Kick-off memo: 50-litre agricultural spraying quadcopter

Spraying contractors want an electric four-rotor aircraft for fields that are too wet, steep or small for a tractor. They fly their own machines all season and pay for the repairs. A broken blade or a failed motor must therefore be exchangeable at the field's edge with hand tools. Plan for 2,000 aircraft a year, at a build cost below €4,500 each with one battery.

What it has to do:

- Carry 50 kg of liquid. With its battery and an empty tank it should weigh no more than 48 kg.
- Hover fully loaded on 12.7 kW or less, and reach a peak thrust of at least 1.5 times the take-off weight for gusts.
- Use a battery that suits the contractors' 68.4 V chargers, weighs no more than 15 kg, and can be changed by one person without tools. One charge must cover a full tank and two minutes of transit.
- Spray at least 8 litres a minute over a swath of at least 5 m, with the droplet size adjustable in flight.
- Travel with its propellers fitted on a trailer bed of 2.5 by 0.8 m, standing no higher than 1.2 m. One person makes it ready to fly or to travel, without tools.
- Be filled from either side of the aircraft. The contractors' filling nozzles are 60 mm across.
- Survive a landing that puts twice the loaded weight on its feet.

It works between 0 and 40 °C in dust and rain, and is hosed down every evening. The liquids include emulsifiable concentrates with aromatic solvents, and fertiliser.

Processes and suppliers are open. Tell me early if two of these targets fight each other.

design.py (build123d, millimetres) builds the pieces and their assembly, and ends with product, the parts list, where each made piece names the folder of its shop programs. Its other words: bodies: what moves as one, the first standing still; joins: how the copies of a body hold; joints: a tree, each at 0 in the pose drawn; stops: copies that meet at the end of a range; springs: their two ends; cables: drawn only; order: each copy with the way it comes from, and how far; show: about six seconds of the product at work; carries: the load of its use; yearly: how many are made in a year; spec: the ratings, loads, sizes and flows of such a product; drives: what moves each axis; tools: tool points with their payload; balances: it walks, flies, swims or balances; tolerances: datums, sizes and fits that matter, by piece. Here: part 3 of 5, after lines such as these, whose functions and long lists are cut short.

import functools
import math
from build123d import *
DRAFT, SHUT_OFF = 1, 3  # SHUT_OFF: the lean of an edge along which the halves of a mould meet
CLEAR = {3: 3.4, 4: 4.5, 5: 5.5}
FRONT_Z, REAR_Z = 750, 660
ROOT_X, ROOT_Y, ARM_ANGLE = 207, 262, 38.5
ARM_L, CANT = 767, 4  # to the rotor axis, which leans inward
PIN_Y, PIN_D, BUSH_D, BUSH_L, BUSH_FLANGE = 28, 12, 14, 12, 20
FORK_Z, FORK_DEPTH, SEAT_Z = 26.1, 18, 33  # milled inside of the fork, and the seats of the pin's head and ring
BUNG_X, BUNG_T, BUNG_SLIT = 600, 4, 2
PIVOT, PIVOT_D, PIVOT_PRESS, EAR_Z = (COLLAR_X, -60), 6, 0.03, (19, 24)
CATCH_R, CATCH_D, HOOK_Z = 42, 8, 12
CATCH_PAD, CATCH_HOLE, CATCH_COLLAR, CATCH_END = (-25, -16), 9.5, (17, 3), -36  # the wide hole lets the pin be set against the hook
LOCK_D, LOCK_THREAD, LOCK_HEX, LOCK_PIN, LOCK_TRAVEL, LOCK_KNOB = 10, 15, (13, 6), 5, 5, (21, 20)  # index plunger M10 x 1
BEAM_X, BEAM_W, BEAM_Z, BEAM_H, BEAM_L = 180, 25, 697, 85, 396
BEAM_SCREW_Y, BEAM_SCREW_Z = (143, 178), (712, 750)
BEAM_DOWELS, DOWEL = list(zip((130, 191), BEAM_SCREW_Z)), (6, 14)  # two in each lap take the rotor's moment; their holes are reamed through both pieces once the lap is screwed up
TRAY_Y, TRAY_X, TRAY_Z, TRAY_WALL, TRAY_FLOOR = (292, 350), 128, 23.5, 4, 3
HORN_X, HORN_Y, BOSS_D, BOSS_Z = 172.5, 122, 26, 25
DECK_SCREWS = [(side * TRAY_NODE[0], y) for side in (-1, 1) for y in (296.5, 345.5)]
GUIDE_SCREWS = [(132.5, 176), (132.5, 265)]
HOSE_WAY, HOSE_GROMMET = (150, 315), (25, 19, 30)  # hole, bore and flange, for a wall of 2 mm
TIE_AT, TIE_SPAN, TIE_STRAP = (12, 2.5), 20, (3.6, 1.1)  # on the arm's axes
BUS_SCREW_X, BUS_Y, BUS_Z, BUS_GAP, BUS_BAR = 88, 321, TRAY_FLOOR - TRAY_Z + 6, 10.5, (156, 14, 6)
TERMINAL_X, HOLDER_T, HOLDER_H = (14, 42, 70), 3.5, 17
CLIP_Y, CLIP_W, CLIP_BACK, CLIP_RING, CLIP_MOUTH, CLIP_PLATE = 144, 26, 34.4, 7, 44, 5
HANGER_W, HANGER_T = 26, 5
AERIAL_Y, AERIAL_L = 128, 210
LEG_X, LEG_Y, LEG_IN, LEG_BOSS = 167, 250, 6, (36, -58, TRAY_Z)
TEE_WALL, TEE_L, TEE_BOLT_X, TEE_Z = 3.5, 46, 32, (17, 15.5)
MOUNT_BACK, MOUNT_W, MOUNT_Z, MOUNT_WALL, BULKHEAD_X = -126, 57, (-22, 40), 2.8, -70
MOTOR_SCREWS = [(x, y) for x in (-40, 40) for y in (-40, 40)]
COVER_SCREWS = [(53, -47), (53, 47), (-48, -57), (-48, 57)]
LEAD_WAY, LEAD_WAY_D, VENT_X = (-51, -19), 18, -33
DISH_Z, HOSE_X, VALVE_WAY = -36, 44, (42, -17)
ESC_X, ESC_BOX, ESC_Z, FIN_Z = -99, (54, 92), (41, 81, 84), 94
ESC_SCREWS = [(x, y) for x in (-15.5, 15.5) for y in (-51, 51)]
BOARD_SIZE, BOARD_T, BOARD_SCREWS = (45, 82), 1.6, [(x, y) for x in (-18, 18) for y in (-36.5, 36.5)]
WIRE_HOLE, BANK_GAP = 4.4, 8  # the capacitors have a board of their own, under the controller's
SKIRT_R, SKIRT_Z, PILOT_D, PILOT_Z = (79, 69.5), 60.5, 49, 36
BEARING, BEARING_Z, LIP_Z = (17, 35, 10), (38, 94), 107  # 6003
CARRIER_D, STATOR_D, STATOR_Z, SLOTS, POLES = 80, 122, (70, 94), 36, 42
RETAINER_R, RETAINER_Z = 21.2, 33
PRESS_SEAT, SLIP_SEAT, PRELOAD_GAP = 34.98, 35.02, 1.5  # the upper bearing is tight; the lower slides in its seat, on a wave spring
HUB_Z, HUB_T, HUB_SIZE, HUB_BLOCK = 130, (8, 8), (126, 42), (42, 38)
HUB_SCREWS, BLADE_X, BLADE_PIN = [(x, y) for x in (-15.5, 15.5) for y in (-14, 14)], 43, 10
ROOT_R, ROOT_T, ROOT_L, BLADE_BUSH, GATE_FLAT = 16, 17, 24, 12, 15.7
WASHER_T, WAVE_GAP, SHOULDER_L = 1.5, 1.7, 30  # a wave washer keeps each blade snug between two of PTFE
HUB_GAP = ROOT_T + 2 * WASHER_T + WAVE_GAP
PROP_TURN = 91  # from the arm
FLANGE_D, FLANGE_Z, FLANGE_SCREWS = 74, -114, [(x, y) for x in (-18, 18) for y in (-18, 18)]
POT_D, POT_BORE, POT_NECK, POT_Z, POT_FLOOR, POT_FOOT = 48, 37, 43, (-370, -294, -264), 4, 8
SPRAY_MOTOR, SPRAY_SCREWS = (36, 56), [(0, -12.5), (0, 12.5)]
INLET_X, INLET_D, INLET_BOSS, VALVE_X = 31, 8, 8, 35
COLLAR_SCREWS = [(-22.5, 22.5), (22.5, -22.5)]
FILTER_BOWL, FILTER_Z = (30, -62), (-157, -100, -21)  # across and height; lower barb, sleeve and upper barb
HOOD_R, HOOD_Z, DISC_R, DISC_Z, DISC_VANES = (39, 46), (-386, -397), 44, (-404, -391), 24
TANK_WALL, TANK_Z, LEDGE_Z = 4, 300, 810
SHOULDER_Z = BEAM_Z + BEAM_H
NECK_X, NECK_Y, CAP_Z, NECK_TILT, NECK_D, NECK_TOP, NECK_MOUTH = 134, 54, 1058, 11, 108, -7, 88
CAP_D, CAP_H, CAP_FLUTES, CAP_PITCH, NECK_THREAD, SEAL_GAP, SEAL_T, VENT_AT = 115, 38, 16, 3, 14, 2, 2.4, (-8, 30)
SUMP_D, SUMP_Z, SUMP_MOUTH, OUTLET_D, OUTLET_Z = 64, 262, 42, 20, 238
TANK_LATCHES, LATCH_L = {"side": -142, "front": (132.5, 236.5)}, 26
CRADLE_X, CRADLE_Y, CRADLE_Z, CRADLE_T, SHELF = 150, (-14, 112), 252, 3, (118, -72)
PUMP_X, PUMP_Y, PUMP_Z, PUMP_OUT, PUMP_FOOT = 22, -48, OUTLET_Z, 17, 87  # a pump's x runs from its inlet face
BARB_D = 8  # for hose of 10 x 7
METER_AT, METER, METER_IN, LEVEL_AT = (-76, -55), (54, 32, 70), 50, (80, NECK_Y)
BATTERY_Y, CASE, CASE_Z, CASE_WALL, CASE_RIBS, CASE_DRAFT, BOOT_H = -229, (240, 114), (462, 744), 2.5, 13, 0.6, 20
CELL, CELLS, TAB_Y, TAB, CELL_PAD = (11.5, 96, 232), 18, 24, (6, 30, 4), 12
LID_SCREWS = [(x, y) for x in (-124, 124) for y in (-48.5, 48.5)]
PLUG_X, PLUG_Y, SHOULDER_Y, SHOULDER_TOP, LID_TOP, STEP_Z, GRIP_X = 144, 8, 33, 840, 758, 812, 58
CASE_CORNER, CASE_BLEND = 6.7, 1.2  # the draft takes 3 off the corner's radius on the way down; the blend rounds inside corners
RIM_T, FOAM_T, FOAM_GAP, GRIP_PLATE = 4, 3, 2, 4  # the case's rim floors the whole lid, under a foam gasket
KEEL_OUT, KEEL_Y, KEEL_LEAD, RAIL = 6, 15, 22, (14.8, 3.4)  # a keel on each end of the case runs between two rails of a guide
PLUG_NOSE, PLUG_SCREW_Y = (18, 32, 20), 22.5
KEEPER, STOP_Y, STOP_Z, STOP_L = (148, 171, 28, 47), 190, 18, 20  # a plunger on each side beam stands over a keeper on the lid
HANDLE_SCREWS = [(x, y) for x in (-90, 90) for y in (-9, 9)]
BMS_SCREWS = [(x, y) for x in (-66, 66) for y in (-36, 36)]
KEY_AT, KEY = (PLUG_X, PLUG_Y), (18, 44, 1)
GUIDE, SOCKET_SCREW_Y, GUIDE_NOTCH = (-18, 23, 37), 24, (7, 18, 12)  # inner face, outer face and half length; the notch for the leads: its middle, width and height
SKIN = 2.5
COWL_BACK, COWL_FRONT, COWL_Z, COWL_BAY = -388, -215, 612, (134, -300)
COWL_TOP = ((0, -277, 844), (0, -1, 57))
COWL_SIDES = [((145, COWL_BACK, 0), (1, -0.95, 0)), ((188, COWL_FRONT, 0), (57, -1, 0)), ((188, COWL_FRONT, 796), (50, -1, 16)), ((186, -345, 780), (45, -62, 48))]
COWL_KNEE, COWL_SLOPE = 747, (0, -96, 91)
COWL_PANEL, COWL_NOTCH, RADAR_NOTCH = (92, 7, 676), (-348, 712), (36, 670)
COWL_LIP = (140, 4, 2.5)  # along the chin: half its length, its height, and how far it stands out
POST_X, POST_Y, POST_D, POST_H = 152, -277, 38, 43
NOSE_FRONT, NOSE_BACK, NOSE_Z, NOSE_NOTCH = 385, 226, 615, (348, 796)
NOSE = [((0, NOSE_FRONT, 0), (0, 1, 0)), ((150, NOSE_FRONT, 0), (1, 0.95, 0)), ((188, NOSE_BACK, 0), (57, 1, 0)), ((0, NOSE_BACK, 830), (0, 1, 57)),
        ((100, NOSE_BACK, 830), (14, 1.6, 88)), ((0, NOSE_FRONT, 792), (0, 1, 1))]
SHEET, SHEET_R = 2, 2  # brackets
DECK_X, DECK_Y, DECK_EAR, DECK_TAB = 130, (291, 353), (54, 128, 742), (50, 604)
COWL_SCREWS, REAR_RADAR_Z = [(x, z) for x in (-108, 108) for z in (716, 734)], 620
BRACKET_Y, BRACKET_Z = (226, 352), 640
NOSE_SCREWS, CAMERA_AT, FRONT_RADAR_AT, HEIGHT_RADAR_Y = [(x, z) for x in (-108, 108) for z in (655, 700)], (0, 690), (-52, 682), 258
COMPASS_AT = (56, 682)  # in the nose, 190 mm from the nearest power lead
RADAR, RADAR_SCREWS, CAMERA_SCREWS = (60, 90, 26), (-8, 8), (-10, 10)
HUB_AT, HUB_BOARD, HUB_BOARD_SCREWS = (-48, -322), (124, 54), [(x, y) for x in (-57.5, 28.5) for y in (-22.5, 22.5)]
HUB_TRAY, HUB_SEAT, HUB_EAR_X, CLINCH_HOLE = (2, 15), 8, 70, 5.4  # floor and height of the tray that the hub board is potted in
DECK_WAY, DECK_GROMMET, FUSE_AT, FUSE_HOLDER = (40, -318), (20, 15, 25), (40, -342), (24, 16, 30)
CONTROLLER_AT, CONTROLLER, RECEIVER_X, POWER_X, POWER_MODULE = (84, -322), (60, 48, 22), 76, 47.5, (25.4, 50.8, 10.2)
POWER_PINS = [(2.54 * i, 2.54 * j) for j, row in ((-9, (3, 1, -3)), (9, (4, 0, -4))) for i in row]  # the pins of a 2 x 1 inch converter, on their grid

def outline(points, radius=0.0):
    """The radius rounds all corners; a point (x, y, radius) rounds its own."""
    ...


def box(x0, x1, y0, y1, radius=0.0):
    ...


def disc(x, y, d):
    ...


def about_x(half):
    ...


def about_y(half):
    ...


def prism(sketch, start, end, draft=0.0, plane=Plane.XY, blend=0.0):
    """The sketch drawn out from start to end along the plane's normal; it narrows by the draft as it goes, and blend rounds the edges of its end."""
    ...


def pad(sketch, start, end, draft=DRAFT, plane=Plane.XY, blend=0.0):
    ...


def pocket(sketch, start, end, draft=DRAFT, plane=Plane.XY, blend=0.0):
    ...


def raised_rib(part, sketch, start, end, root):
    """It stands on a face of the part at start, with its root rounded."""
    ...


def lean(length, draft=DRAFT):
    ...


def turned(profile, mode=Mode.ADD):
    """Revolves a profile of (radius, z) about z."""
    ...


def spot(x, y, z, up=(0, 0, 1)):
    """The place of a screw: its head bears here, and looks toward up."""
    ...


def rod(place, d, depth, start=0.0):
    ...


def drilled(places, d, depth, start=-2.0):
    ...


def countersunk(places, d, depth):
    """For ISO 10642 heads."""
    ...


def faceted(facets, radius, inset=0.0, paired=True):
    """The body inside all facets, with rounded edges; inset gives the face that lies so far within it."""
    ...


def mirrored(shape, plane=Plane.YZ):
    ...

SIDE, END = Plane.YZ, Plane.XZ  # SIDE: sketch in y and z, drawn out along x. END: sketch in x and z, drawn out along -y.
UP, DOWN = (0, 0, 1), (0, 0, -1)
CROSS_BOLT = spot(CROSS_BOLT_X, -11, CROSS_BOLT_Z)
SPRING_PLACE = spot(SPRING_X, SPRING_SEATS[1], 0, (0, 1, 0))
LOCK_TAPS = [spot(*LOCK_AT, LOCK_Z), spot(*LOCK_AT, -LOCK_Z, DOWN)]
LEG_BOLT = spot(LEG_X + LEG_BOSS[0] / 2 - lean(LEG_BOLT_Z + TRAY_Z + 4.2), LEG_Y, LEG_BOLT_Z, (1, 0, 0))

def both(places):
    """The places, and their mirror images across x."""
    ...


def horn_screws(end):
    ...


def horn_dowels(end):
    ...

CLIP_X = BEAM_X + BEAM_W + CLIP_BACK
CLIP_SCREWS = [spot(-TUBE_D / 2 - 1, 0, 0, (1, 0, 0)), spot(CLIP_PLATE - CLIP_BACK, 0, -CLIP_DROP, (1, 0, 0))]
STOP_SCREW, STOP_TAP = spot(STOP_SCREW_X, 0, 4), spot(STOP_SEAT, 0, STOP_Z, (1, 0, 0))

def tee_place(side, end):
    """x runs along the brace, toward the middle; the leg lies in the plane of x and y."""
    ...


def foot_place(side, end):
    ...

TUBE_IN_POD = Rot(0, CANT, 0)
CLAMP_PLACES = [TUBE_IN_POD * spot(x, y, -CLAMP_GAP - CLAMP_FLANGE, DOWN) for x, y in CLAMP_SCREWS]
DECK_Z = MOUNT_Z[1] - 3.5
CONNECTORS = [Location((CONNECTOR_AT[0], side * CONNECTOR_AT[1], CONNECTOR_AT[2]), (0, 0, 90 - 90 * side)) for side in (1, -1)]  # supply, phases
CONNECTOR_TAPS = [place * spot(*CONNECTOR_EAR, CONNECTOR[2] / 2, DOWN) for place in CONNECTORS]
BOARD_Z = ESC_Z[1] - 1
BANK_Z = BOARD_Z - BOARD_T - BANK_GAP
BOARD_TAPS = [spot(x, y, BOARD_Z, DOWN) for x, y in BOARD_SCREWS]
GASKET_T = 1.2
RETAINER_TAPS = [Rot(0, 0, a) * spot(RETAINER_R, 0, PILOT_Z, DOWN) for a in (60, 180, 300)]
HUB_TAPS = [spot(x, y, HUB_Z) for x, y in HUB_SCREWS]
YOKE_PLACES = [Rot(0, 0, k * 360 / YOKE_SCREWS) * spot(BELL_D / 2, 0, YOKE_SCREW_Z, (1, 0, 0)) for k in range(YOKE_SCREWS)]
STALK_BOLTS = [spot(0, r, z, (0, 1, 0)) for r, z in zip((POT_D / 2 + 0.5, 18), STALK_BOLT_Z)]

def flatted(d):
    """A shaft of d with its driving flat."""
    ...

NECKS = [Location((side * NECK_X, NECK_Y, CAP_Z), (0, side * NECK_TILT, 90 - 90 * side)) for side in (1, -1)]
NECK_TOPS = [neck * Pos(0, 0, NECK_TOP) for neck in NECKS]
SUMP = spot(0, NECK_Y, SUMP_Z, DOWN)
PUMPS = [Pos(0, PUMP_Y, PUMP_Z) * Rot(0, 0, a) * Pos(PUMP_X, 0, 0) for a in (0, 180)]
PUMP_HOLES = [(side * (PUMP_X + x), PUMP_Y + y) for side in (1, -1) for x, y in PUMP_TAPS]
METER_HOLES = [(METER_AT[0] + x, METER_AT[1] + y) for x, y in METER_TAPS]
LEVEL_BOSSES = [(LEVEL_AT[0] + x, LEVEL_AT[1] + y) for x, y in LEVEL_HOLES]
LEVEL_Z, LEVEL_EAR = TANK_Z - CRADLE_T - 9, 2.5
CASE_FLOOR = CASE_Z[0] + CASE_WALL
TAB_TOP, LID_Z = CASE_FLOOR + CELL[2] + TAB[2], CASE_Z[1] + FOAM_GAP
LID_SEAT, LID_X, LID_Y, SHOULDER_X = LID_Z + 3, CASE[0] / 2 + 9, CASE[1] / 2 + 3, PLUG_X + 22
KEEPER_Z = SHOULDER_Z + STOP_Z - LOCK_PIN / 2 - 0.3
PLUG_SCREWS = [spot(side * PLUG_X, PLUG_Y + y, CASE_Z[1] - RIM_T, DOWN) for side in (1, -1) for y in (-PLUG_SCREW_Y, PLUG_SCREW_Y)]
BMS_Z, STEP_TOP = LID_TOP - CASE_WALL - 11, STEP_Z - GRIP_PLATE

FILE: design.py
def make_battery_lid():
    """Two hollow shoulders cover the plugs, and each has a keeper for its lock. Between them it lies 50 mm under the grip."""
    low, x, y, w = LID_Z, LID_X, LID_Y, CASE_WALL

    def half(inset):
        shoulder = faceted([((104, 0, low), (-57, 0, 1)), ((SHOULDER_X, 0, low), (57, 0, 1)), ((0, PLUG_Y + SHOULDER_Y, low), (0, 57, 1)), ((0, PLUG_Y - SHOULDER_Y, low), (0, -57, 1)),
                            ((0, 0, SHOULDER_TOP), (0, 0, 1)), ((104, 0, STEP_Z + 8), (-1, 0, 1))], 8, inset, False)
        blend = CASE_BLEND if inset else 0
        keeper = prism(offset(box(*KEEPER, 4), -inset), low, KEEPER_Z - inset, CASE_DRAFT, blend=0.75 * blend)
        roof = prism(box(-9, x - inset, inset - y, y - inset, 7 - inset), low, LID_TOP - inset, DRAFT, blend=blend)
        return [roof, prism(box(80 + inset, 120, inset - 22, 22 - inset, 6 - inset), low, STEP_TOP - inset, DRAFT, blend=blend), shoulder, keeper]

    with BuildPart() as side:
        roof, step, shoulder, keeper = half(0)
        add(shoulder)
        add(step)
        fillet(side.edges(Select.NEW).filter_by_position(Axis.Z, low + 1, SHOULDER_TOP), CASE_BLEND)
        add(keeper)
        add(roof)
        fillet(side.edges(Select.NEW).filter_by_position(Axis.Z, LID_TOP - 0.1, LID_TOP + 0.1), CASE_BLEND)
        add(half(w), mode=Mode.SUBTRACT)
        split(bisect_by=Plane.XY.offset(low))
        for u, v in LID_SCREWS[2:]:
            pad(box(u - 6.2, x - 1, v - 7.8, v + 7.8, 2), LID_TOP - 1, low)
            pocket(box(u - 3.9, x + 5, v - 5.5, v + 5.5, 1), LID_TOP, LID_SEAT)
            pocket(disc(u, v, 3.9), LID_SEAT, low)
        for u, v in BMS_SCREWS[2:]:
            pad(disc(u, v, 7.5), LID_TOP - w, BMS_Z)
            pocket(disc(u, v, 2.9), BMS_Z, LID_TOP - w, 0.5)
        for u, v in HANDLE_SCREWS[2:]:
            pocket(disc(u, v, 4.7), STEP_TOP, STEP_TOP - w)
        split(bisect_by=Plane.YZ)
    with BuildPart() as lid:
        add([side.part, mirrored(side.part)])
        pocket(disc(*KEY_AT, 6), SHOULDER_TOP, SHOULDER_TOP - w)
    return lid.part


def make_power_key():
    with BuildPart() as key:
        pad(box(-KEY[0] / 2, KEY[0] / 2, -KEY[1] / 2, KEY[1] / 2, 3), 0, KEY[2], 0)
        pad(disc(0, 12, 12), KEY[2], KEY[2] + 0.8, 45)
    return key.part


def make_battery_handle():
    def body(inset):
        slab = lambda x, y, top, r: faceted([((x, 0, STEP_Z), (57, 0, 1)), ((0, y, STEP_Z), (0, 57, 1)), ((0, -y, STEP_Z), (0, -57, 1)), ((0, 0, top), (0, 0, 1))], r, inset)
        return [slab(103, 18, STEP_Z + 21, 6), slab(GRIP_X, 26, STEP_Z + 26, 9)]

    with BuildPart() as handle:
        add(body(0))
        for x in (-GRIP_X + 15, GRIP_X - 15):
            add(prism(outline(about_y([(27, STEP_Z), (26.6, STEP_Z + 21), (20, STEP_Z + 27.2)])), x - 4.5, x + 4.5, 0, SIDE) & prism(box(x - 4.5, x + 4.5, -30, 30), STEP_Z, STEP_Z + 30, DRAFT))
        add(body(3), mode=Mode.SUBTRACT)
        split(bisect_by=Plane.XY.offset(STEP_Z))
        for x, y in HANDLE_SCREWS:
            pad(disc(x, y, 8.4), STEP_Z + 19, STEP_Z, 0.6)
            pocket(disc(x, y, 3.6), STEP_Z, STEP_Z + 18, 0.5)
    return handle.part


def make_grip_plate():
    """It shuts the handle below, and is rounded where the fingers bear."""
    plan = about_y(about_x([(103, 18), (GRIP_X + 9, 18), (GRIP_X, 26.5)][::-1]))
    with BuildPart() as plate:
        pad(outline(plan, 6), STEP_Z, STEP_TOP, 2)
        fillet(plate.edges().group_by(Axis.Z)[0], GRIP_PLATE - 0.8)
        pocket(outline(about_y(about_x([(78, 11), (GRIP_X - 2, 11), (GRIP_X - 10, 20)][::-1])), 3), STEP_Z, STEP_TOP + CASE_WALL, 10)
        for x, y in HANDLE_SCREWS:
            pocket(disc(x, y, 4.7), STEP_Z, STEP_TOP)
    return plate.part


def make_management_board():
    """Potted, on its heat spreader."""
    with BuildPart() as unit:
        pad(box(-72, 72, -42, 42, 4), -3, 0, 0)
        pad(box(-58, 58, -40, 40, 3), -24, -3, 0)
        drilled([spot(x, y, 0) for x, y in BMS_SCREWS], 3.8, 4)
    return unit.part


SOCKET_T, SOCKET_H, PLUG_H, BLADES_Y = 4, 28, 34, (-8, 8)
GUIDE_H, GUIDE_Y, GUIDE_FOOT, CUP = CASE_Z[1] - RIM_T - REAR_Z - TRAY_Z, -BATTERY_Y - PLUG_Y, 4, SOCKET_T + 0.5
SOCKET_SCREWS, PLUG_SEAT = [(0, y) for y in (-SOCKET_SCREW_Y, SOCKET_SCREW_Y)], CUP - SOCKET_T + RIM_T


def nose_plan(play):
    x, y = PLUG_NOSE[0] / 2 + play, PLUG_NOSE[1] / 2 + play
    return box(-x, x, -y, y, 3 + play)


def make_battery_plug():
    """The live contacts lie deep in its nose. Its z is 0 on the socket's face."""
    with BuildPart() as plug:
        pad(box(-13, 13, -27, 27, 4), PLUG_SEAT, PLUG_SEAT + 7, 0)
        pad(box(-11, 11, -17, 17, 3), PLUG_SEAT, PLUG_H, 0)
        pad(nose_plan(0), -PLUG_NOSE[2], PLUG_SEAT, 0)
        chamfer(plug.edges().group_by(Axis.Z)[0], 1)
        for y in BLADES_Y:
            pocket(box(-6.2, 6.2, y - 1.55, y + 1.55), -PLUG_NOSE[2], 0, 0)
        drilled([spot(0, y, PLUG_SEAT, DOWN) for y in (-PLUG_SCREW_Y, PLUG_SCREW_Y)], 4, 7)
    return plug.part


def make_battery_socket():
    """Two blades stand in a well with a lead-in."""
    floor = -PLUG_NOSE[2] - 0.5
    with BuildPart() as socket:
        pad(box(-13, 13, -29, 29, 4), -SOCKET_T, 0, 0)
        pad(box(-12, 12, -19, 19, 3), -SOCKET_H, 0, 0)
        pocket(nose_plan(0.3), floor, 0, 0)
        pocket(nose_plan(1.8), 0, -2.6, 30)
        for y in BLADES_Y:
            pad(box(-6, 6, y - 1.5, y + 1.5), floor, -3, 0)
        countersunk([spot(x, y, 0) for x, y in SOCKET_SCREWS], 3, 5)
    return socket.part


def guide_notch(side):
    x, width, height = GUIDE_NOTCH
    return prism(box(side * x - width / 2, side * x + width / 2, -GUIDE[2] - 6, 6 - GUIDE[2]), 0, height, 3)


def battery_guide(side):
    """A tower, open below, about the plug's axis. The socket is sunk in its top, and two rails take the battery's keel long before the contacts meet."""
    (inner, outer, l), (gap, rail), t, roof = GUIDE, RAIL, 3, GUIDE_H - CUP
    holes = [(side * (x - PLUG_X), GUIDE_Y - y) for x, y in GUIDE_SCREWS]
    (u, front), (_, back) = holes
    plan = lambda inset: box(side * (inner + inset), side * (outer - inset), inset - l, l - inset, 6 - inset)
    with BuildPart() as guide:
        pad(plan(0), 0, GUIDE_H, CASE_DRAFT)
        pad(box(u - 6 * side, u + 7 * side, back - 6, front + 6, 4), 0, GUIDE_FOOT, 2)
        for end in (1, -1):
            pad(box(side * (inner - 4.8), side * (inner + 2), end * gap, end * (gap + rail)), 0, GUIDE_H, CASE_DRAFT)
        pocket(plan(t), 0, roof - t, CASE_DRAFT, blend=t / 2)
        pocket(plan(t + 0.5), GUIDE_H, roof, 2, blend=1.2)
        add(guide_notch(side), mode=Mode.SUBTRACT)
        pocket(box(-12.4, 12.4, -19.4, 19.4, 3), roof, roof - t, 2)
        for x, y in SOCKET_SCREWS:
            pad(disc(x, y, 8), roof - t, roof - 9)
            pocket(disc(x, y, 4), roof, roof - 9, 0)
        for x, y in holes:
            pocket(disc(x, y, CLEAR[4] + 0.2), GUIDE_FOOT, 0)
    return guide.part


def make_right_guide():
    return battery_guide(1)


def make_left_guide():
    return battery_guide(-1)


# Power distribution and avionics

TERMINALS = [side * x for side in (1, -1) for x in TERMINAL_X]


def make_bus_holder():
    # A tight trough. Once the lugs are on, it is filled with silicone gel over bars and screws; the gel is not drawn
    x, y = BUS_SCREW_X + 8, BUS_GAP + BUS_BAR[1] / 2 + 3.3
    with BuildPart() as holder:
        pad(box(-x, x, -y, y, 4), 0, HOLDER_H)
        pocket(box(2 - x, x - 2, 2 - y, y - 2, 2), HOLDER_H, HOLDER_T, blend=1)
        raised_rib(holder, box(-BUS_BAR[0] / 2, BUS_BAR[0] / 2, -1.2, 1.2), HOLDER_T, HOLDER_T + 10, 1)
        for side in (1, -1):
            pad(disc(0, side * BUS_GAP, 6.5), 0, -5.5)
            pocket(disc(0, side * BUS_GAP, 2.4), HOLDER_T, -4.2, 0.5)
            pocket(disc(side * BUS_SCREW_X, 0, CLEAR[4] + 0.2), HOLDER_T, 0, 0.6)
            for u in TERMINALS:
                pocket(disc(u, side * BUS_GAP, 7), HOLDER_T, HOLDER_T - 1.2, 3)
    return holder.part


def make_hub_tray():
    # The hub board is potted in it up to the rim, so that only its sealed sockets stand out; the resin is not drawn
    (floor, top), x, y = HUB_TRAY, HUB_BOARD[0] / 2 + 0.7, HUB_BOARD[1] / 2 + 0.7
    with BuildPart() as tray:
        pad(box(-x - 1.9, x + 1.9, -y - 1.9, y + 1.9, 3.3), 0, top)
        pad(box(-HUB_EAR_X - 4.5, HUB_EAR_X + 4.5, -6, 6, 4), 0, 2.5, 2)
        pocket(box(-x, x, -y, y, 1.4), top, floor, blend=1)
        for u, v in HUB_BOARD_SCREWS:
            pad(disc(u, v, 6.4), floor, HUB_SEAT)
            pocket(disc(u, v, 2.4), HUB_SEAT, floor, 0.5)
        for u in (-HUB_EAR_X, HUB_EAR_X):
            pocket(disc(u, 0, CLEAR[4] + 0.1), 2.5, 0)
    return tray.part


def make_bus_bar():
    length, width, thick = BUS_BAR
    with BuildPart() as bar:
        pad(box(-length / 2, length / 2, -width / 2, width / 2, 2), 0, thick, 0)
        drilled([spot(x, 0, thick) for x in TERMINALS], 5, thick)
        drilled([spot(0, 0, thick)], 3.2, thick)
    return bar.part


LUG_T, LUG_TIP = 1.5, spot(17, 0, 11, (1, 0, 1))


def make_lug():
    """A tube lug, cranked by 45 degrees."""
    with BuildPart() as lug:
        pad(box(-5.5, 9, -5.5, 5.5, 3), 0, LUG_T, 0)
        add(rod(LUG_TIP, 7, 17) & prism(box(5.5, 30, -9, 9), 0, 30))
        drilled([LUG_TIP], 4.8, 9)
        drilled([spot(0, 0, LUG_T)], 5.3, 2)
    return lug.part


def bent_flange(x0, x1, y, way, reach):
    """A flange at the edge y of a flat sheet on z = 0, bent up (1) or down (-1) until it reaches z = reach."""
    centre, outer = (SHEET + SHEET_R if way > 0 else -SHEET_R), SHEET + SHEET_R
    with BuildSketch() as section:
        with Locations((y, centre)):
            Circle(outer)
            Circle(SHEET_R, mode=Mode.SUBTRACT)
        add(box(y, y + outer, *sorted((centre, centre - way * outer))), mode=Mode.INTERSECT)
        add(box(y + SHEET_R, y + outer, *sorted((centre, reach))))
    return prism(section.sketch, x0, x1, 0, SIDE)


DECK_PLACE = Location((0, 0, REAR_Z + TRAY_Z), (0, 0, 180))
CLINCH_NUTS = [(HUB_AT[0] + x, HUB_AT[1]) for x in (-HUB_EAR_X, HUB_EAR_X)]
DECK_HOLES = [*[(x, y, CLEAR[4]) for x, y in DECK_SCREWS], (-DECK_WAY[0], -DECK_WAY[1], DECK_GROMMET[0]), (-FUSE_AT[0], -FUSE_AT[1], CLEAR[4]), *[(-x, -y, CLINCH_HOLE) for x, y in CLINCH_NUTS]]
DECK_FLANGES = [(x0, x1, 1, DECK_EAR[2] - REAR_Z - TRAY_Z) for x0, x1 in (DECK_EAR[:2], (-DECK_EAR[1], -DECK_EAR[0]))] + [(-DECK_TAB[0], DECK_TAB[0], -1, DECK_TAB[1] - REAR_Z - TRAY_Z)]
DECK_FLANGE_HOLES = [(x, z - REAR_Z - TRAY_Z) for x, z in COWL_SCREWS + [(0, REAR_RADAR_Z + z) for z in RADAR_SCREWS]]
DECK_PLAN, DECK_BACK = [(DECK_X, DECK_Y[1] - 3), (DECK_X, DECK_Y[0]), (-DECK_X, DECK_Y[0]), (-DECK_X, DECK_Y[1] - 3)], DECK_Y[1] + SHEET_R + SHEET


def bracket(plan, edge, holes, flanges, flange_holes):
    with BuildPart() as sheet:
        pad(outline(plan), 0, SHEET, 0)
        for x0, x1, way, reach in flanges:
            pad(box(x0, x1, plan[0][1], edge), 0, SHEET, 0)
            add(bent_flange(x0, x1, edge, way, reach))
        for x, y, d in holes:
            pocket(disc(x, y, d), 0, SHEET, 0)
        drilled([spot(x, edge + SHEET_R + SHEET, z, (0, 1, 0)) for x, z in flange_holes], CLEAR[4], SHEET)
    return sheet.part


def make_deck():
    """Drawn as the rear crossbeam is: y points to the tail."""
    return bracket(DECK_PLAN, DECK_Y[1], DECK_HOLES, DECK_FLANGES, DECK_FLANGE_HOLES)


BRACKET_UNDER = FRONT_Z - TRAY_Z - SHEET
BRACKET_PLAN = [(DECK_X, BRACKET_Y[1] - 1), (DECK_X, DECK_Y[0]), (60, DECK_Y[0] - 1), (40, BRACKET_Y[0]), (-40, BRACKET_Y[0]), (-60, DECK_Y[0] - 1), (-DECK_X, DECK_Y[0]), (-DECK_X, BRACKET_Y[1] - 1)]
BRACKET_HOLES = [(x, y, CLEAR[4]) for x, y in DECK_SCREWS + [(x, HEIGHT_RADAR_Y) for x in RADAR_SCREWS]]
BRACKET_FLANGES = [(-DECK_X, DECK_X, -1, BRACKET_Z - BRACKET_UNDER)]
NOSE_UNIT_SCREWS = [(FRONT_RADAR_AT[0], FRONT_RADAR_AT[1] + z) for z in RADAR_SCREWS] + [(x, z + up) for x, z in (CAMERA_AT, COMPASS_AT) for up in CAMERA_SCREWS]
BRACKET_FLANGE_HOLES, BRACKET_FRONT = [(x, z - BRACKET_UNDER) for x, z in NOSE_SCREWS + NOSE_UNIT_SCREWS], BRACKET_Y[1] + SHEET_R + SHEET


def make_nose_bracket():
    return bracket(BRACKET_PLAN, BRACKET_Y[1], BRACKET_HOLES, BRACKET_FLANGES, BRACKET_FLANGE_HOLES)


def shell_bosses(screws, wall, seat):
    """From the end wall to the bracket, for 4.2 mm thread-forming screws."""
    for x, z in screws:
        pad(disc(x, z, 8.6), -wall, -seat, 0.6, END)
        pocket(disc(x, z, 3.5), -seat, -wall, 0.5, END)


def cowl_body(inset):
    """Two cheeks and a chin stand proud of the middle panel."""
    cheek_x, sunk, chin = COWL_PANEL
    sides = [*COWL_SIDES, COWL_TOP]
    face = [((0, COWL_BACK, 0), (0, -1, 0)), ((0, COWL_BACK, COWL_KNEE), COWL_SLOPE)]
    panel = [((0, COWL_BACK + 1.5, 0), (0, -1, 0)), ((0, COWL_BACK + sunk, COWL_KNEE - sunk / 2), COWL_SLOPE), ((cheek_x + 25, 0, 0), (1, 0, 0)), ((0, -277, 830), (0, -1, 57))]
    cheek = faceted([*sides, *face, ((cheek_x, COWL_BACK, 0), (-20, -1, 0))], 8, inset, False)
    return [cheek, mirrored(cheek), faceted(panel, 8, inset), faceted([face[0], *panel[1:], ((0, COWL_BACK, chin), (0, -2, 1))], 8, inset)]

def arm_notch(notch, low, mouth):
    """The edge of a shell over the arms' roots, in y and z, from the height low to its open end at y = mouth."""
    y, z = notch
    way = math.copysign(1, mouth - y)
    return [(y, low + 0.7), (y + 2 * way, z - 10), (y + 12 * way, z), (mouth, z + lean(mouth - y - 12 * way, SHUT_OFF))]


COWL_EDGE = [*arm_notch(COWL_NOTCH, COWL_Z, COWL_FRONT), (COWL_FRONT, 826), (COWL_FRONT - 24, 850)]
NOSE_EDGE = [*arm_notch(NOSE_NOTCH, NOSE_Z, NOSE_BACK), (NOSE_BACK, 850)]


def cowl_openings(top):
    """In its roof: the bay for the battery, and a slot for each post's stud. All widen toward the battery."""
    (bay_x, bay_y), shoulder_y, end = COWL_BAY, BATTERY_Y + PLUG_Y - SHOULDER_Y - 2, COWL_FRONT + 5
    edge = lambda x, at, *stations: [(x + math.copysign(lean(y - at, SHUT_OFF), y - at), y) for y in stations]
    bay = outline(about_y(edge(bay_x, shoulder_y, bay_y, shoulder_y) + edge(PLUG_X + 24, shoulder_y, shoulder_y, end)))
    slot = outline(about_y(edge(6.3, POST_Y, POST_Y - 7, shoulder_y + 1)))
    return [prism(bay, 780, top), *[prism(Pos(x, 0) * slot, 835, top) for x in (-POST_X, POST_X)]]


def make_cowl():
    """Pulled along y. It is open toward the battery and below."""
    radar_x, radar_z = RADAR_NOTCH
    with BuildPart() as cowl:
        add(cowl_body(0))
        pad(box(-COWL_LIP[0], COWL_LIP[0], COWL_Z - 2, COWL_Z + COWL_LIP[1], 1.5), -COWL_BACK - 1, COWL_LIP[2] - COWL_BACK, 10, END)
        add(cowl_body(SKIN), mode=Mode.SUBTRACT)
        add(prism(outline([(COWL_BACK - 9, COWL_Z), *COWL_EDGE, (COWL_BACK - 9, 850)]), -200, 200, 0, SIDE), mode=Mode.INTERSECT)
        add(cowl_openings(860), mode=Mode.SUBTRACT)
        pocket(box(-radar_x, radar_x, 600, radar_z, 5), -COWL_BACK - 9, -COWL_BACK, 2, END)
        shell_bosses(COWL_SCREWS, COWL_BACK + SKIN, -DECK_BACK)
    return cowl.part


def make_nose():
    """Pulled along y; the radar looks through it."""
    with BuildPart() as nose:
        add(faceted(NOSE, 8))
        add(faceted(NOSE, 8, SKIN), mode=Mode.SUBTRACT)
        add(prism(outline([(NOSE_FRONT + 9, NOSE_Z), *NOSE_EDGE, (NOSE_FRONT + 9, 850)]), -200, 200, 0, SIDE), mode=Mode.INTERSECT)
        pocket(disc(*CAMERA_AT, 20), SKIN - NOSE_FRONT, -NOSE_FRONT, 3, END)
        shell_bosses(NOSE_SCREWS, NOSE_FRONT - SKIN, BRACKET_FRONT)
    return nose.part


def unit_case(size, radius=3):
    with BuildPart() as case:
        pad(box(-size[0] / 2, size[0] / 2, -size[1] / 2, size[1] / 2, radius), 0, size[2], 0)
        chamfer(case.edges().group_by(Axis.Z)[-1], 1.5)
    return case.part


def make_radar():
    with BuildPart() as radar:
        add(unit_case(RADAR, 5))
        drilled([spot(0, y, 0, DOWN) for y in RADAR_SCREWS], 4, 8)
    return radar.part


def make_camera():
    with BuildPart() as camera:
        add(unit_case((30, 30, 18)))
        pad(disc(0, 0, 18), 18, NOSE_FRONT - BRACKET_FRONT, 0)
        drilled([spot(0, y, 0, DOWN) for y in CAMERA_SCREWS], 4, 8)
    return camera.part


def make_compass():
    with BuildPart() as compass:
        add(unit_case((36, 36, 14)))
        drilled([spot(0, y, 0, DOWN) for y in CAMERA_SCREWS], 4, 8)
    return compass.part


def make_fuse_holder():
    with BuildPart() as holder:
        add(unit_case(FUSE_HOLDER))
        drilled([spot(0, 0, 0, DOWN)], 4, 8)
    return holder.part


def make_flight_controller():
    return unit_case(CONTROLLER)


def make_power_module():
    with BuildPart() as module:
        add(unit_case(POWER_MODULE))
        for x, y in POWER_PINS:
            pad(disc(x, y, 1), 0, -BOARD_T - 1, 0)
    return module.part


def make_receiver():
    return unit_case((44, 32, 13))


def make_antenna_post():
    with BuildPart() as post:
        turned([(0, -11), (6, -11), (6, 0), (POST_D / 2, 0), (POST_D / 2 - 1, POST_H - 3), (POST_D / 2 - 4, POST_H), (9, POST_H), (8, POST_H - 1), (0, POST_H - 1)])
    return post.part


def make_aerial():
    with BuildPart() as aerial:
        turned([(0, -6), (2.5, -6), (2.5, 0), (6.5, 0), (6.5, 22), (5, 26), (5, AERIAL_L - 2), (3, AERIAL_L), (0, AERIAL_L)])
    return aerial.part


SPRAY_FOOT = POT_Z[0] + POT_FLOOR


def make_spray_motor():
    d, length = SPRAY_MOTOR
    with BuildPart() as motor:
        turned([(3.02, SPRAY_FOOT), (d / 2, SPRAY_FOOT), (d / 2, SPRAY_FOOT + length), (0, SPRAY_FOOT + length), (0, SPRAY_FOOT + 40), (3.02, SPRAY_FOOT + 40)])
        drilled([spot(x, y, SPRAY_FOOT, DOWN) for x, y in SPRAY_SCREWS], 3, 6)
    return motor.part


def make_spray_shaft():
    low, hub = DISC_Z
    with BuildPart() as shaft:
        pad(disc(0, 0, 6), hub + 1, SPRAY_FOOT + 39.95, 0)
        pad(flatted(5), low + 0.5, hub + 1, 0)
        pad(disc(0, 0, 3), low - 6, low + 0.5, 0)
    return shaft.part


VALVE_Z = (POT_Z[0] + INLET_BOSS, -326, -246)


def make_valve():
    """It opens before the pump starts, which lets the line's air out, and shuts against drips. A barbed stem of 8 mm below, a hose barb above."""
    (low, foot, top), under = VALVE_Z, POT_Z[0] - 2.5
    with BuildPart() as valve:
        pad(disc(INLET_X, 0, 12), low, foot, 0)
        pad(disc(VALVE_X, 0, 20), foot, top - 12, 0)
        pad(disc(VALVE_X, 0, BARB_D), top - 12, top, 0)
        pad(disc(INLET_X, 0, INLET_D), under, low, 0)
        pad(disc(INLET_X, 0, INLET_D + 0.7), under, under - 1.8, 20)
        pocket(disc(INLET_X, 0, 5), under - 2, foot + 10, 0)
        pocket(disc(VALVE_X, 0, 5), foot + 3, top, 0)
    return valve.part


def make_line_filter():
    """It snaps into the pod cover, between two hose barbs. Its round bowl unscrews outward."""
    (d, middle), (low, sleeve, top), inside = FILTER_BOWL, FILTER_Z, DISH_Z + 3
    with BuildPart() as body:
        for across, start, end in ((BARB_D, low, top), (15, low + 12, sleeve), (13, sleeve, DISH_Z), (11.7, DISH_Z, inside)):
            pad(disc(HOSE_X, 0, across), start, end, 0)
        pad(disc(HOSE_X, 0, 12.8), inside, inside + 2, 20)
        pad(disc(0, middle, d), HOSE_X - 6, HOSE_X + 14, 0, SIDE)
        pad(disc(0, middle, d - 8), HOSE_X + 14, HOSE_X + 17, 10, SIDE)
        pad(box(-1.5, 1.5, middle - 9, middle + 9), HOSE_X + 17, HOSE_X + 20, 0, SIDE)
        pocket(disc(HOSE_X, 0, 6), low, top, 0)
    return body.part


THERMAL_PAD = (BOARD_SIZE[0] - 3, 62, 1.2)


def make_thermal_pad():
    with BuildPart() as sheet:
        pad(box(-THERMAL_PAD[0] / 2, THERMAL_PAD[0] / 2, -THERMAL_PAD[1] / 2, THERMAL_PAD[1] / 2), 0, THERMAL_PAD[2], 0)
    return sheet.part


# Standard parts

@functools.cache
def make_screw(name):
    """ISO 4762, ISO 7380, ISO 10642 or thread-forming, by its trade name."""
    kind, size = name.split()
    d, length = (float(v) for v in size.lstrip("M").split("x"))
    r = d / 2
    shank = [(0, -length), (r - 0.12 * d, -length), (r, 0.12 * d - length)]
    with BuildPart() as screw:
        if kind == "ISO4762":
            head = {3: 2.75, 4: 3.5, 5: 4.25}[d]
            turned([*shank, (r, 0), (head, 0), (head, 0.9 * d), (head - 0.1 * d, d), (0, d)])
            key, top = {3: 2.5, 4: 3, 5: 4}[d], d
        elif kind == "ISO7380":
            turned([*shank, (r, 0), (0.95 * d, 0), (0.95 * d, 0.1 * d), (0.75 * d, 0.38 * d), (0.45 * d, 0.55 * d), (0, 0.55 * d)])
            key, top = {3: 2, 4: 2.5, 5: 3}[d], 0.55 * d
        elif kind == "ISO10642":
            turned([*shank, (r, -0.62 * d), (1.12 * d, 0), (0, 0)])
            key, top = {3: 2, 4: 2.5, 5: 3}[d], 0
        else:
            head, top = {2.9: (2.75, 2.4), 3.5: (3.3, 2.9), 4.2: (4, 3.5)}[d]
            turned([(0, -length), (0.1 * d, -length), (r, 0.8 * d - length), (r, 0), (head, 0), (head, 0.55 * top), (0.68 * head, top), (0, top)])
            key = 0.7 * d
        pocket(outline([(key / math.sqrt(3) * math.cos(k * math.pi / 3), key / math.sqrt(3) * math.sin(k * math.pi / 3)) for k in range(6)]), top, top - 0.4 * d, 0)
    return screw.part


def make_nut(d, across, height, collar=0.0):
    with BuildPart() as nut:
        with BuildSketch():
            RegularPolygon(across / 2, 6, major_radius=False)
        extrude(amount=height - collar)
        if collar:
            pad(disc(0, 0, across - 0.5), height - collar, height, 0)
        pocket(disc(0, 0, d), 0, height, 0)
    return nut.part


def make_flange_nut():
    """DIN 6923 M8."""
    with BuildPart() as nut:
        add(make_nut(8, 13, 8))
        turned([(4, 0), (8.95, 0), (8.95, 1.2), (6.4, 2.3), (4, 2.3)])
    return nut.part


def make_cable_tie():
    """Closed round the arm's cables, through the floor of the crossbeam; they run along x."""
    (width, thick), half, top = TIE_STRAP, TIE_SPAN / 2, 16
    loop = lambda out: box(-half - out, half + out, -TRAY_Z - out, top + out, 0.1 + out)
    with BuildPart() as tie:
        pad(loop(thick), -width / 2, width / 2, 0, SIDE)
        pad(box(-3, 3, top, top + 5), -3, 3, 0, SIDE)
        pocket(loop(0), -width, width, 0, SIDE)
    return tie.part


def make_ring(bore, outside, height):
    with BuildPart() as ring:
        turned([(bore / 2, 0), (outside / 2, 0), (outside / 2, height), (bore / 2, height)])
    return ring.part


def make_grommet(hole, bore, flange):
    """Its groove takes a wall of 2 mm that stands on z = 0."""
    r, inner, outer = hole / 2, bore / 2, flange / 2
    with BuildPart() as grommet:
        turned([(inner, -2), (outer - 0.6, -2), (outer, -1.4), (outer, 0), (r, 0), (r, 2), (outer, 2), (outer, 3.4), (outer - 0.6, 4), (inner, 4)])
    return grommet.part


def make_lead_sleeve():
    """It takes the phase leads through the motor's base."""
    r, under, top = LEAD_WAY_D / 2, SKIRT_Z - 2.8, SKIRT_Z + 1
    with BuildPart() as sleeve:
        turned([(r - 2, under - 1.5), (r + 2, under - 1.5), (r + 2, under), (r, under), (r, top - 1), (r - 1, top), (r - 2, top)])
    return sleeve.part


def make_clinch_nut():
    with BuildPart() as nut:
        turned([(2, -0.9), (CLINCH_HOLE / 2, -0.9), (CLINCH_HOLE / 2, 0), (3.95, 0), (3.95, 2), (2, 2)])
    return nut.part


def make_lock_body():
    """The index plunger's fixed part: its hexagon seats on z = 0."""
    r = LOCK_D / 2
    with BuildPart() as body:
        turned([(0, -LOCK_THREAD), (r - 0.6, -LOCK_THREAD), (r, 0.6 - LOCK_THREAD), (r, 0), (0, 0)])
        with BuildSketch():
            RegularPolygon(LOCK_HEX[0] / 2, 6, major_radius=False)
        extrude(amount=LOCK_HEX[1])
        pocket(disc(0, 0, LOCK_PIN + 0.06), -LOCK_THREAD, LOCK_HEX[1], 0)
    return body.part


def make_lock_pin():
    """Drawn back and turned a quarter, it stays back."""
    (d, height), r, tip, low = LOCK_KNOB, LOCK_PIN / 2, -LOCK_THREAD - LOCK_TRAVEL, LOCK_HEX[1] + 0.3
    with BuildPart() as pin:
        turned([(0, tip), (r - 0.4, tip), (r, tip + 0.4), (r, low), (6.5, low), (6.5, low + 6), (d / 2, low + 12), (d / 2, low + 15), (6, low + height - 1), (0, low + height)])
    return pin.part


def make_insert():
    with BuildPart() as insert:
        turned([(1.5, 0), (2, 0), (2, -6), (1.5, -6)])
    return insert.part


def make_dowel(d, length):
    with BuildPart() as pin:
        pad(disc(0, 0, d), 0, length, 0)
        chamfer(pin.edges().filter_by(GeomType.CIRCLE), d / 10)
    return pin.part


RACE_D = 22.8


def make_outer_ring():
    bore, outside, width = RACE_D / 2 + 0.02, BEARING[1] / 2, BEARING[2]
    with BuildPart() as ring:
        turned([(bore, 0.3), (14.6, 0.3), (14.6, 0), (outside, 0), (outside, width), (14.6, width), (14.6, width - 0.3), (bore, width - 0.3)])
    return ring.part


def make_circlip(groove, width, lug):
    """DIN 471, 1 mm thick, as it sits in its groove."""
    inner, gap = groove / 2, 3.3
    with BuildPart() as ring:
        with BuildSketch():
            with Locations((0, 0.2 * width)):
                Circle(inner + 0.8 * width)
            add(box(-5, 5, -inner - lug, -0.6 * inner))
            Circle(inner + lug, mode=Mode.INTERSECT)
            Circle(inner, mode=Mode.SUBTRACT)
            add(box(-gap / 2, gap / 2, -inner - 2 * lug, 0), mode=Mode.SUBTRACT)
            with Locations(*[(x, -math.sqrt((inner + lug - 1.7) ** 2 - x * x)) for x in (-3.35, 3.35)]):
                Circle(0.85, mode=Mode.SUBTRACT)
        extrude(amount=1)
    return ring.part


def make_hinge_bush():
    with BuildPart() as bush:
        turned([(PIN_D / 2, 1 - BUSH_L), (BUSH_D / 2 - 0.2, 1 - BUSH_L), (BUSH_D / 2, 1.6 - BUSH_L), (BUSH_D / 2, 0), (BUSH_FLANGE / 2, 0), (BUSH_FLANGE / 2, 1), (PIN_D / 2 + 0.5, 1), (PIN_D / 2, 0.5)])
    return bush.part


def make_blade_screw():
    with BuildPart() as screw:
        r = BLADE_PIN / 2 - 0.015
        turned([(0, -8), (3.4, -8), (4, -7.4), (4, 0), (r, 0), (r, SHOULDER_L), (8, SHOULDER_L), (8, SHOULDER_L + 3.4), (7.4, SHOULDER_L + 4), (0, SHOULDER_L + 4)])
        pocket(outline([(2.9 * math.cos(k * math.pi / 3), 2.9 * math.sin(k * math.pi / 3)) for k in range(6)]), SHOULDER_L + 4, SHOULDER_L, 0)
    return screw.part


# Where the copies stand. Arms 1 to 4: front right, front left, rear left, rear right.

CORNERS = [(1, 1), (-1, 1), (-1, -1), (1, -1)]
ARMS = [Location((sx * ROOT_X, sy * ROOT_Y, FRONT_Z if sy > 0 else REAR_Z), (0, 0, sy * (90 - sx * (90 - ARM_ANGLE)))) for sx, sy in CORNERS]
HINGES = [arm * Rot(180 if sx == sy else 0, 0, 0) for arm, (sx, sy) in zip(ARMS, CORNERS)]  # one knuckle serves both hands
LEVERS = [hinge * Pos(*PIVOT, 0) for hinge in HINGES]
PODS = [arm * Location((ARM_L, 0, 0), (0, -CANT, 0)) for arm in ARMS]
ROTORS = [pod * Rot(0, 0, PROP_TURN) for pod in PODS]
BLADE_SEAT = ROOT_T / 2 + WASHER_T
BLADE_Z = HUB_Z + HUB_T[0] + BLADE_SEAT
PIVOTS = [Rot(0, 0, a) * Pos(BLADE_X, 0, BLADE_Z) for a in (0, 180)]
STALKS, CONTROLLERS = PODS[2:], [pod * Pos(ESC_X, 0, 0) for pod in PODS]
FRONT, REAR, PACK = Pos(0, 0, FRONT_Z), Location((0, 0, REAR_Z), (0, 0, 180)), Pos(0, BATTERY_Y, 0)
BEAMS = [Rot(0, 0, a) * Pos(BEAM_X, 0, BEAM_Z) for a in (0, 180)]
CLIPS = [Location((side * (CLIP_X + gap), y, z), (0, 0, 90 - 90 * side))
         for y, z, gap in ((-CLIP_Y, FRONT_Z, 0), (CLIP_Y, REAR_Z, HANGER_T)) for side in ((1, -1) if y < 0 else (-1, 1))]
TEES = [tee_place(side, end) for end in (1, -1) for side in (1, -1)]
GUIDES = [Pos(side * PLUG_X, BATTERY_Y + PLUG_Y, REAR_Z + TRAY_Z) for side in (1, -1)]
SOCKETS = [guide * Pos(0, 0, GUIDE_H - CUP + SOCKET_T) for guide in GUIDES]
BATTERY_STOPS = [Location((side * BEAM_X, -STOP_Y, SHOULDER_Z), (0, 0, 90 - 90 * side)) for side in (1, -1)]
BATTERY_LOCKS = [stop * STOP_TAP for stop in BATTERY_STOPS]
ARM_LOCKS = [hinge * LOCK_TAPS[0 if sx == sy else 1] for hinge, (sx, sy) in zip(HINGES, CORNERS)]
HOLDER = REAR * Pos(0, BUS_Y, BUS_Z)
BARS = [Pos(0, -BUS_Y + side * BUS_GAP, REAR_Z + BUS_Z + HOLDER_T) for side in (1, -1)]  # plus, minus
LUGS = [Location((x, 0, BUS_BAR[2]), (0, 0, 0 if x > 0 else 180)) for x in TERMINALS]
DECK_TOP = REAR_Z + TRAY_Z + SHEET
HUB = Pos(*HUB_AT, DECK_TOP + HUB_SEAT)
LATCHES = [Location((side * (BEAM_X + BEAM_W / 2), TANK_LATCHES["side"], SHOULDER_Z), (0, 0, 90 - 90 * side)) for side in (1, -1)]
LATCHES += [Location((side * TANK_LATCHES["front"][0], TANK_LATCHES["front"][1], FRONT_Z + TRAY_Z), (0, 0, 90)) for side in (1, -1)]
RADARS = [Location(Plane((0, -DECK_BACK, REAR_RADAR_Z), (1, 0, 0), (0, -1, 0))), Location(Plane((FRONT_RADAR_AT[0], BRACKET_FRONT, FRONT_RADAR_AT[1]), (-1, 0, 0), (0, 1, 0))),
          Location(Plane((0, HEIGHT_RADAR_Y, BRACKET_UNDER), (0, 1, 0), DOWN))]
CAMERA, COMPASS = (Location(Plane((x, BRACKET_FRONT, z), (-1, 0, 0), (0, 1, 0))) for x, z in (CAMERA_AT, COMPASS_AT))
POSTS = [spot(x, POST_Y, COWL_TOP[0][2], COWL_TOP[1]) for x in (POST_X, -POST_X)]
CELL_X = [(k - (CELLS - 1) / 2) * CELL[0] for k in range(CELLS)]
FLIP, HERE = Rot(180, 0, 0), Location()


def each(frames, places=(HERE,)):
    return [frame * place for frame in frames for place in places]


def upright(frames, x, y):
    return [Pos((frame * Pos(x, y, 0)).position) for frame in frames]


PINS = upright(HINGES, 0, PIN_Y)
LEG_BOLTS = each([FRONT, REAR], both([LEG_BOLT]))
TEE_FACES = [tee if tee.z_axis.direction.Y * tee.position.Y > 0 else tee * FLIP for tee in TEES]  # z outward

PLACES = {
    "Front crossbeam": [FRONT], "Rear crossbeam": [REAR], "Side beam": BEAMS,
    "Beam screw": each([FRONT], both(horn_screws("front"))) + each([REAR], both(horn_screws("rear"))),
    "Beam dowel": each(each([FRONT], both(horn_dowels("front"))) + each([REAR], both(horn_dowels("rear"))), [Pos(0, 0, -DOWEL[1])]),
    "Hinge bush": each(PINS, [spot(0, 0, BOSS_Z), spot(0, 0, -BOSS_Z, DOWN)]),
    "Catch pin": each(upright(HINGES, PIVOT[0] - CATCH_R, PIVOT[1]), [HERE]), "Catch nut": each(upright(HINGES, PIVOT[0] - CATCH_R, PIVOT[1]), [spot(0, 0, CATCH_PAD[0], DOWN)]),
    "Cable tie": [Location((hinge * Pos(*TIE_AT, 0)).position, arm.orientation) for hinge, arm in zip(HINGES, ARMS)],
    "Clip hanger": [Location(Plane((side * (BEAM_X + BEAM_W), CLIP_Y, 0), (0, side, 0), (side, 0, 0))) for side in (-1, 1)],
    "Hanger screw": [spot(side * (BEAM_X + BEAM_W + HANGER_T), CLIP_Y, z, (side, 0, 0)) for side in (-1, 1) for z in BEAM_SCREW_Z],
    "Arm clip": CLIPS, "Clip screw": each(CLIPS, CLIP_SCREWS[:1]), "Clip foot screw": each(CLIPS, CLIP_SCREWS[1:]),
    "Right hoop": [HERE], "Left hoop": [HERE], "Foot sleeve": [foot_place(side, end) for side in (1, -1) for end in (1, -1)],
    "Leg bolt": LEG_BOLTS, "Leg nut": each(LEG_BOLTS, [spot(0, 0, 2 * (LEG_X - LEG_BOLT.position.X), DOWN)]),
    "Brace": [Location(Plane((0, tee.position.Y, tee.position.Z), (1, 0, 0), tee.z_axis.direction)) for tee in TEE_FACES[::2]],
    "Tee shell": TEES, "Tee back": TEES, "Tee bolt": each(TEE_FACES, [spot(x, 0, z) for x, z in zip((0, TEE_BOLT_X), TEE_Z)]),
    "Tee nut": each(TEE_FACES, [spot(x, 0, -z, DOWN) for x, z in zip((0, TEE_BOLT_X), TEE_Z)]),
    "Hose grommet": each([REAR], [Pos(side * HOSE_WAY[0], HOSE_WAY[1], -TRAY_Z) for side in (1, -1)]), "Deck grommet": [Pos(*DECK_WAY, REAR_Z + TRAY_Z)],
    "Aerial": [spot(side * (BEAM_X + BEAM_W / 2), AERIAL_Y, BEAM_Z, DOWN) for side in (1, -1)],

    "Knuckle": HINGES, "Arm tube": HINGES, "Cable bung": each(HINGES, [Location(SIDE.offset(BUNG_X))]), "Cross bolt": each(HINGES, [CROSS_BOLT]),
    "Hinge pin": PINS, "Pin circlip": each(PINS, [Pos(0, 0, -SEAT_Z - 1)]),
    "Latch lever": LEVERS, "Latch spring": each(HINGES, [SPRING_PLACE]), "Lever pin": each(upright(HINGES, *PIVOT), [Pos(0, 0, -25)]),
    "Arm lock": ARM_LOCKS, "Arm lock pin": ARM_LOCKS,
    "Motor mount": PODS, "Clamp cap": each(PODS, [TUBE_IN_POD]), "Clamp screw": each(PODS, CLAMP_PLACES),
    "Pod cover": PODS, "Cover screw": each(PODS, [spot(x, y, MOUNT_Z[0] - 3, DOWN) for x, y in COVER_SCREWS]),
    "Controller cover": CONTROLLERS, "Controller gasket": each(CONTROLLERS, [Pos(0, 0, (MOUNT_Z[1] + ESC_Z[0] - GASKET_T) / 2)]),
    "Controller screw": each(CONTROLLERS, [spot(x, y, ESC_Z[0] + 3.5) for x, y in ESC_SCREWS]),
    "Controller board": each(CONTROLLERS, [Pos(0, 0, BOARD_Z) * FLIP]), "Thermal pad": each(CONTROLLERS, [Pos(0, 0, (BOARD_Z + ESC_Z[1] - THERMAL_PAD[2]) / 2)]),
    "Capacitor board": each(CONTROLLERS, [Pos(0, 0, BANK_Z) * FLIP]), "Board spacer": each(CONTROLLERS, [tap * Pos(0, 0, BOARD_T) for tap in BOARD_TAPS]),
    "Board screw": each(CONTROLLERS, [tap * Pos(0, 0, BANK_GAP + 2 * BOARD_T) for tap in BOARD_TAPS]),
    "Supply socket": each(PODS, CONNECTORS[:1]), "Supply plug": each(PODS, CONNECTORS[:1]), "Phase socket": each(PODS, CONNECTORS[1:]), "Phase plug": each(PODS, CONNECTORS[1:]),
    "Connector screw": each(PODS, [tap * Pos(0, 0, 3) for tap in CONNECTOR_TAPS]),
    "Motor base": PODS, "Lead sleeve": each(PODS, [Pos(*LEAD_WAY, 0)]), "Motor screw": each(PODS, [spot(x, y, DECK_Z, DOWN) for x, y in MOTOR_SCREWS]),
    "Bearing outer ring": each(PODS, [Pos(0, 0, z) for z in BEARING_Z]), "Bearing inner ring": each(PODS, [Pos(0, 0, z) for z in BEARING_Z]),
    "Bearing spacer": each(PODS, [Pos(0, 0, BEARING_Z[0] + BEARING[2])]), "Bearing spring": each(PODS, [Pos(0, 0, BEARING_Z[0] - PRELOAD_GAP)]), "Bearing cover": PODS,
    "Bearing cover screw": each(PODS, [tap * Pos(0, 0, PILOT_Z - RETAINER_Z) for tap in RETAINER_TAPS]),
    "Stator": PODS, "Winding": each(PODS, [spot(0, 0, STATOR_Z[1]), spot(0, 0, STATOR_Z[0], DOWN)]),
    "Bell cap": ROTORS, "Rotor yoke": ROTORS, "Magnet ring": ROTORS, "Yoke screw": each(ROTORS, YOKE_PLACES),
    "Rotor shaft": ROTORS, "Shaft circlip": each(ROTORS, [Pos(0, 0, BEARING_Z[0] - 1)]),
    "Lower hub plate": each(ROTORS, [Pos(0, 0, HUB_Z)]), "Hub block": each(ROTORS, [Pos(0, 0, HUB_Z + HUB_T[0])]), "Upper hub plate": each(ROTORS, [Pos(0, 0, HUB_Z + HUB_T[0] + HUB_GAP)]),
    "Hub screw": each(ROTORS, [tap * Pos(0, 0, sum(HUB_T) + HUB_GAP) for tap in HUB_TAPS]),
    "Blade": each(ROTORS[::2], PIVOTS), "Clockwise blade": each(ROTORS[1::2], PIVOTS), "Blade bush": each(each(ROTORS, PIVOTS), [Pos(0, 0, -7.5)]),
    "Blade washer": each(each(ROTORS, PIVOTS), [Pos(0, 0, -BLADE_SEAT), Pos(0, 0, ROOT_T / 2)]), "Wave washer": each(each(ROTORS, PIVOTS), [Pos(0, 0, BLADE_SEAT)]),
    "Blade screw": each(each(ROTORS, PIVOTS), [Pos(0, 0, -BLADE_SEAT)]),

    "Stalk flange": STALKS, "Flange screw": each(STALKS, [spot(x, y, DISH_Z + 3) for x, y in FLANGE_SCREWS]), "Stalk": STALKS,
    "Pot bolt": each(STALKS, STALK_BOLTS[:1]), "Stalk bolt": each(STALKS, STALK_BOLTS[1:]),
    "Stalk nut": each(STALKS, [bolt * spot(0, 0, -2 * bolt.position.Y, DOWN) for bolt in STALK_BOLTS]),
    "Pot cap": STALKS, "Motor pot": STALKS, "Hood": STALKS, "Feed collar": STALKS, "Collar screw": each(STALKS, [spot(x, y, POT_Z[0]) for x, y in COLLAR_SCREWS]), "Valve": STALKS, "Line filter": STALKS,
    "Atomizer motor": STALKS, "Atomizer shaft": STALKS, "Hood screw": each(STALKS, [spot(x, y, POT_Z[0] - 2.5, DOWN) for x, y in SPRAY_SCREWS]),
    "Disc": STALKS, "Disc seat": each(STALKS, [Pos(0, 0, DISC_Z[1])]), "Disc washer": each(STALKS, [spot(0, 0, DISC_Z[0], DOWN)]), "Disc nut": each(STALKS, [spot(0, 0, DISC_Z[0] - 0.8, DOWN)]),

    "Tank": [HERE], "Tank latch": LATCHES, "Latch screw": each(LATCHES, [Pos(0, 0, 4)]),
    "Filler neck": NECK_TOPS, "Sump neck": [SUMP], "Filler cap": NECKS, "Cap seal": each(NECK_TOPS, [Pos(0, 0, (SEAL_GAP - SEAL_T) / 2)]), "Vent": each(NECKS, [Pos(*VENT_AT, -2)]), "Basket": NECK_TOPS,
    "Cradle nut": [spot(0, NECK_Y, TANK_Z - CRADLE_T, DOWN)], "Sump cap": [SUMP], "Sump seal": [SUMP * Pos(0, 0, (SEAL_GAP - SEAL_T) / 2)], "Strainer": [SUMP], "Elbow": [Pos(0, NECK_Y, OUTLET_Z)],
    "Cradle": [HERE], "Pump": PUMPS, "Impeller": PUMPS, "Suction tee": [Pos(0, PUMP_Y, PUMP_Z)], "Pump screw": [spot(x, y, TANK_Z) for x, y in PUMP_HOLES],
    "Flow meter": [Pos(*METER_AT, TANK_Z)], "Meter screw": [spot(x, y, TANK_Z - CRADLE_T, DOWN) for x, y in METER_HOLES],
    "Level sensor": [Pos(*LEVEL_AT, LEVEL_Z)], "Sensor screw": [spot(x, y, LEVEL_Z - LEVEL_EAR, DOWN) for x, y in LEVEL_BOSSES],

    "Battery case": [PACK], "Battery boot": [PACK], "Battery lid": [PACK], "Battery handle": [PACK], "Grip plate": [PACK], "Battery gasket": [PACK * Pos(0, 0, CASE_Z[1] + (FOAM_GAP - FOAM_T) / 2)],
    "Cell": each([PACK], [Location((x, 0, CASE_FLOOR), (0, 0, 180 * k)) for k, x in enumerate(CELL_X)]),
    "Cell link": each([PACK], [Pos(x + CELL[0] / 2, TAB_Y * (-1) ** k, TAB_TOP) for k, x in enumerate(CELL_X[:-1])]),
    "Cell pad": each([PACK], [Location(Plane((side * CELLS * CELL[0] / 2, 0, CASE_FLOOR + CELL[2] / 2), UP, (side, 0, 0))) for side in (-1, 1)]),
    "Power key": [PACK * Pos(*KEY_AT, SHOULDER_TOP)], "Management board": [PACK * Pos(0, 0, BMS_Z)], "Management screw": each([PACK], [spot(x, y, BMS_Z - 3, DOWN) for x, y in BMS_SCREWS]),
    "Handle screw": each([PACK], [spot(x, y, STEP_TOP - CASE_WALL, DOWN) for x, y in HANDLE_SCREWS]), "Lid screw": each([PACK], [spot(x, y, LID_SEAT) for x, y in LID_SCREWS]),
    "Battery plug": SOCKETS, "Plug screw": each([PACK], PLUG_SCREWS),
    "Battery stop": BATTERY_STOPS, "Stop screw": each(BATTERY_STOPS, [STOP_SCREW]), "Battery lock": BATTERY_LOCKS, "Battery lock pin": BATTERY_LOCKS,
    "Right guide": GUIDES[:1], "Left guide": GUIDES[1:], "Guide screw": [spot(side * x, -y, REAR_Z + TRAY_Z + GUIDE_FOOT) for side in (1, -1) for x, y in GUIDE_SCREWS],
    "Battery socket": SOCKETS, "Socket insert": each(SOCKETS, [spot(x, y, -SOCKET_T) for x, y in SOCKET_SCREWS]), "Socket screw": each(SOCKETS, [spot(x, y, 0) for x, y in SOCKET_SCREWS]),

    "Bus holder": [HOLDER], "Holder screw": each([HOLDER], [spot(x, 0, HOLDER_T) for x in (-BUS_SCREW_X, BUS_SCREW_X)]),
    "Bus bar": BARS, "Bar screw": each(BARS, [Pos(0, 0, BUS_BAR[2])]), "Lug": each(BARS, LUGS), "Terminal screw": each(each(BARS, LUGS), [Pos(0, 0, LUG_T)]),

    "Deck": [DECK_PLACE], "Deck screw": each([DECK_PLACE], [spot(x, y, SHEET) for x, y in DECK_SCREWS]),
    "Clinch nut": [spot(x, y, DECK_TOP - SHEET, DOWN) for x, y in CLINCH_NUTS], "Hub tray": [Pos(*HUB_AT, DECK_TOP)], "Tray screw": [spot(x, y, DECK_TOP + 2.5) for x, y in CLINCH_NUTS],
    "Hub board": [HUB], "Hub board screw": each([HUB], [Pos(x, y, BOARD_T) for x, y in HUB_BOARD_SCREWS]), "Power module": [HUB * Pos(POWER_X, 0, BOARD_T)],
    "Feed fuse": [Pos(*FUSE_AT, DECK_TOP)], "Fuse screw": [spot(*FUSE_AT, DECK_TOP - SHEET, DOWN)],
    "Flight controller": [Pos(*CONTROLLER_AT, DECK_TOP)], "Receiver": [Pos(RECEIVER_X, CONTROLLER_AT[1], DECK_TOP + CONTROLLER[2])],
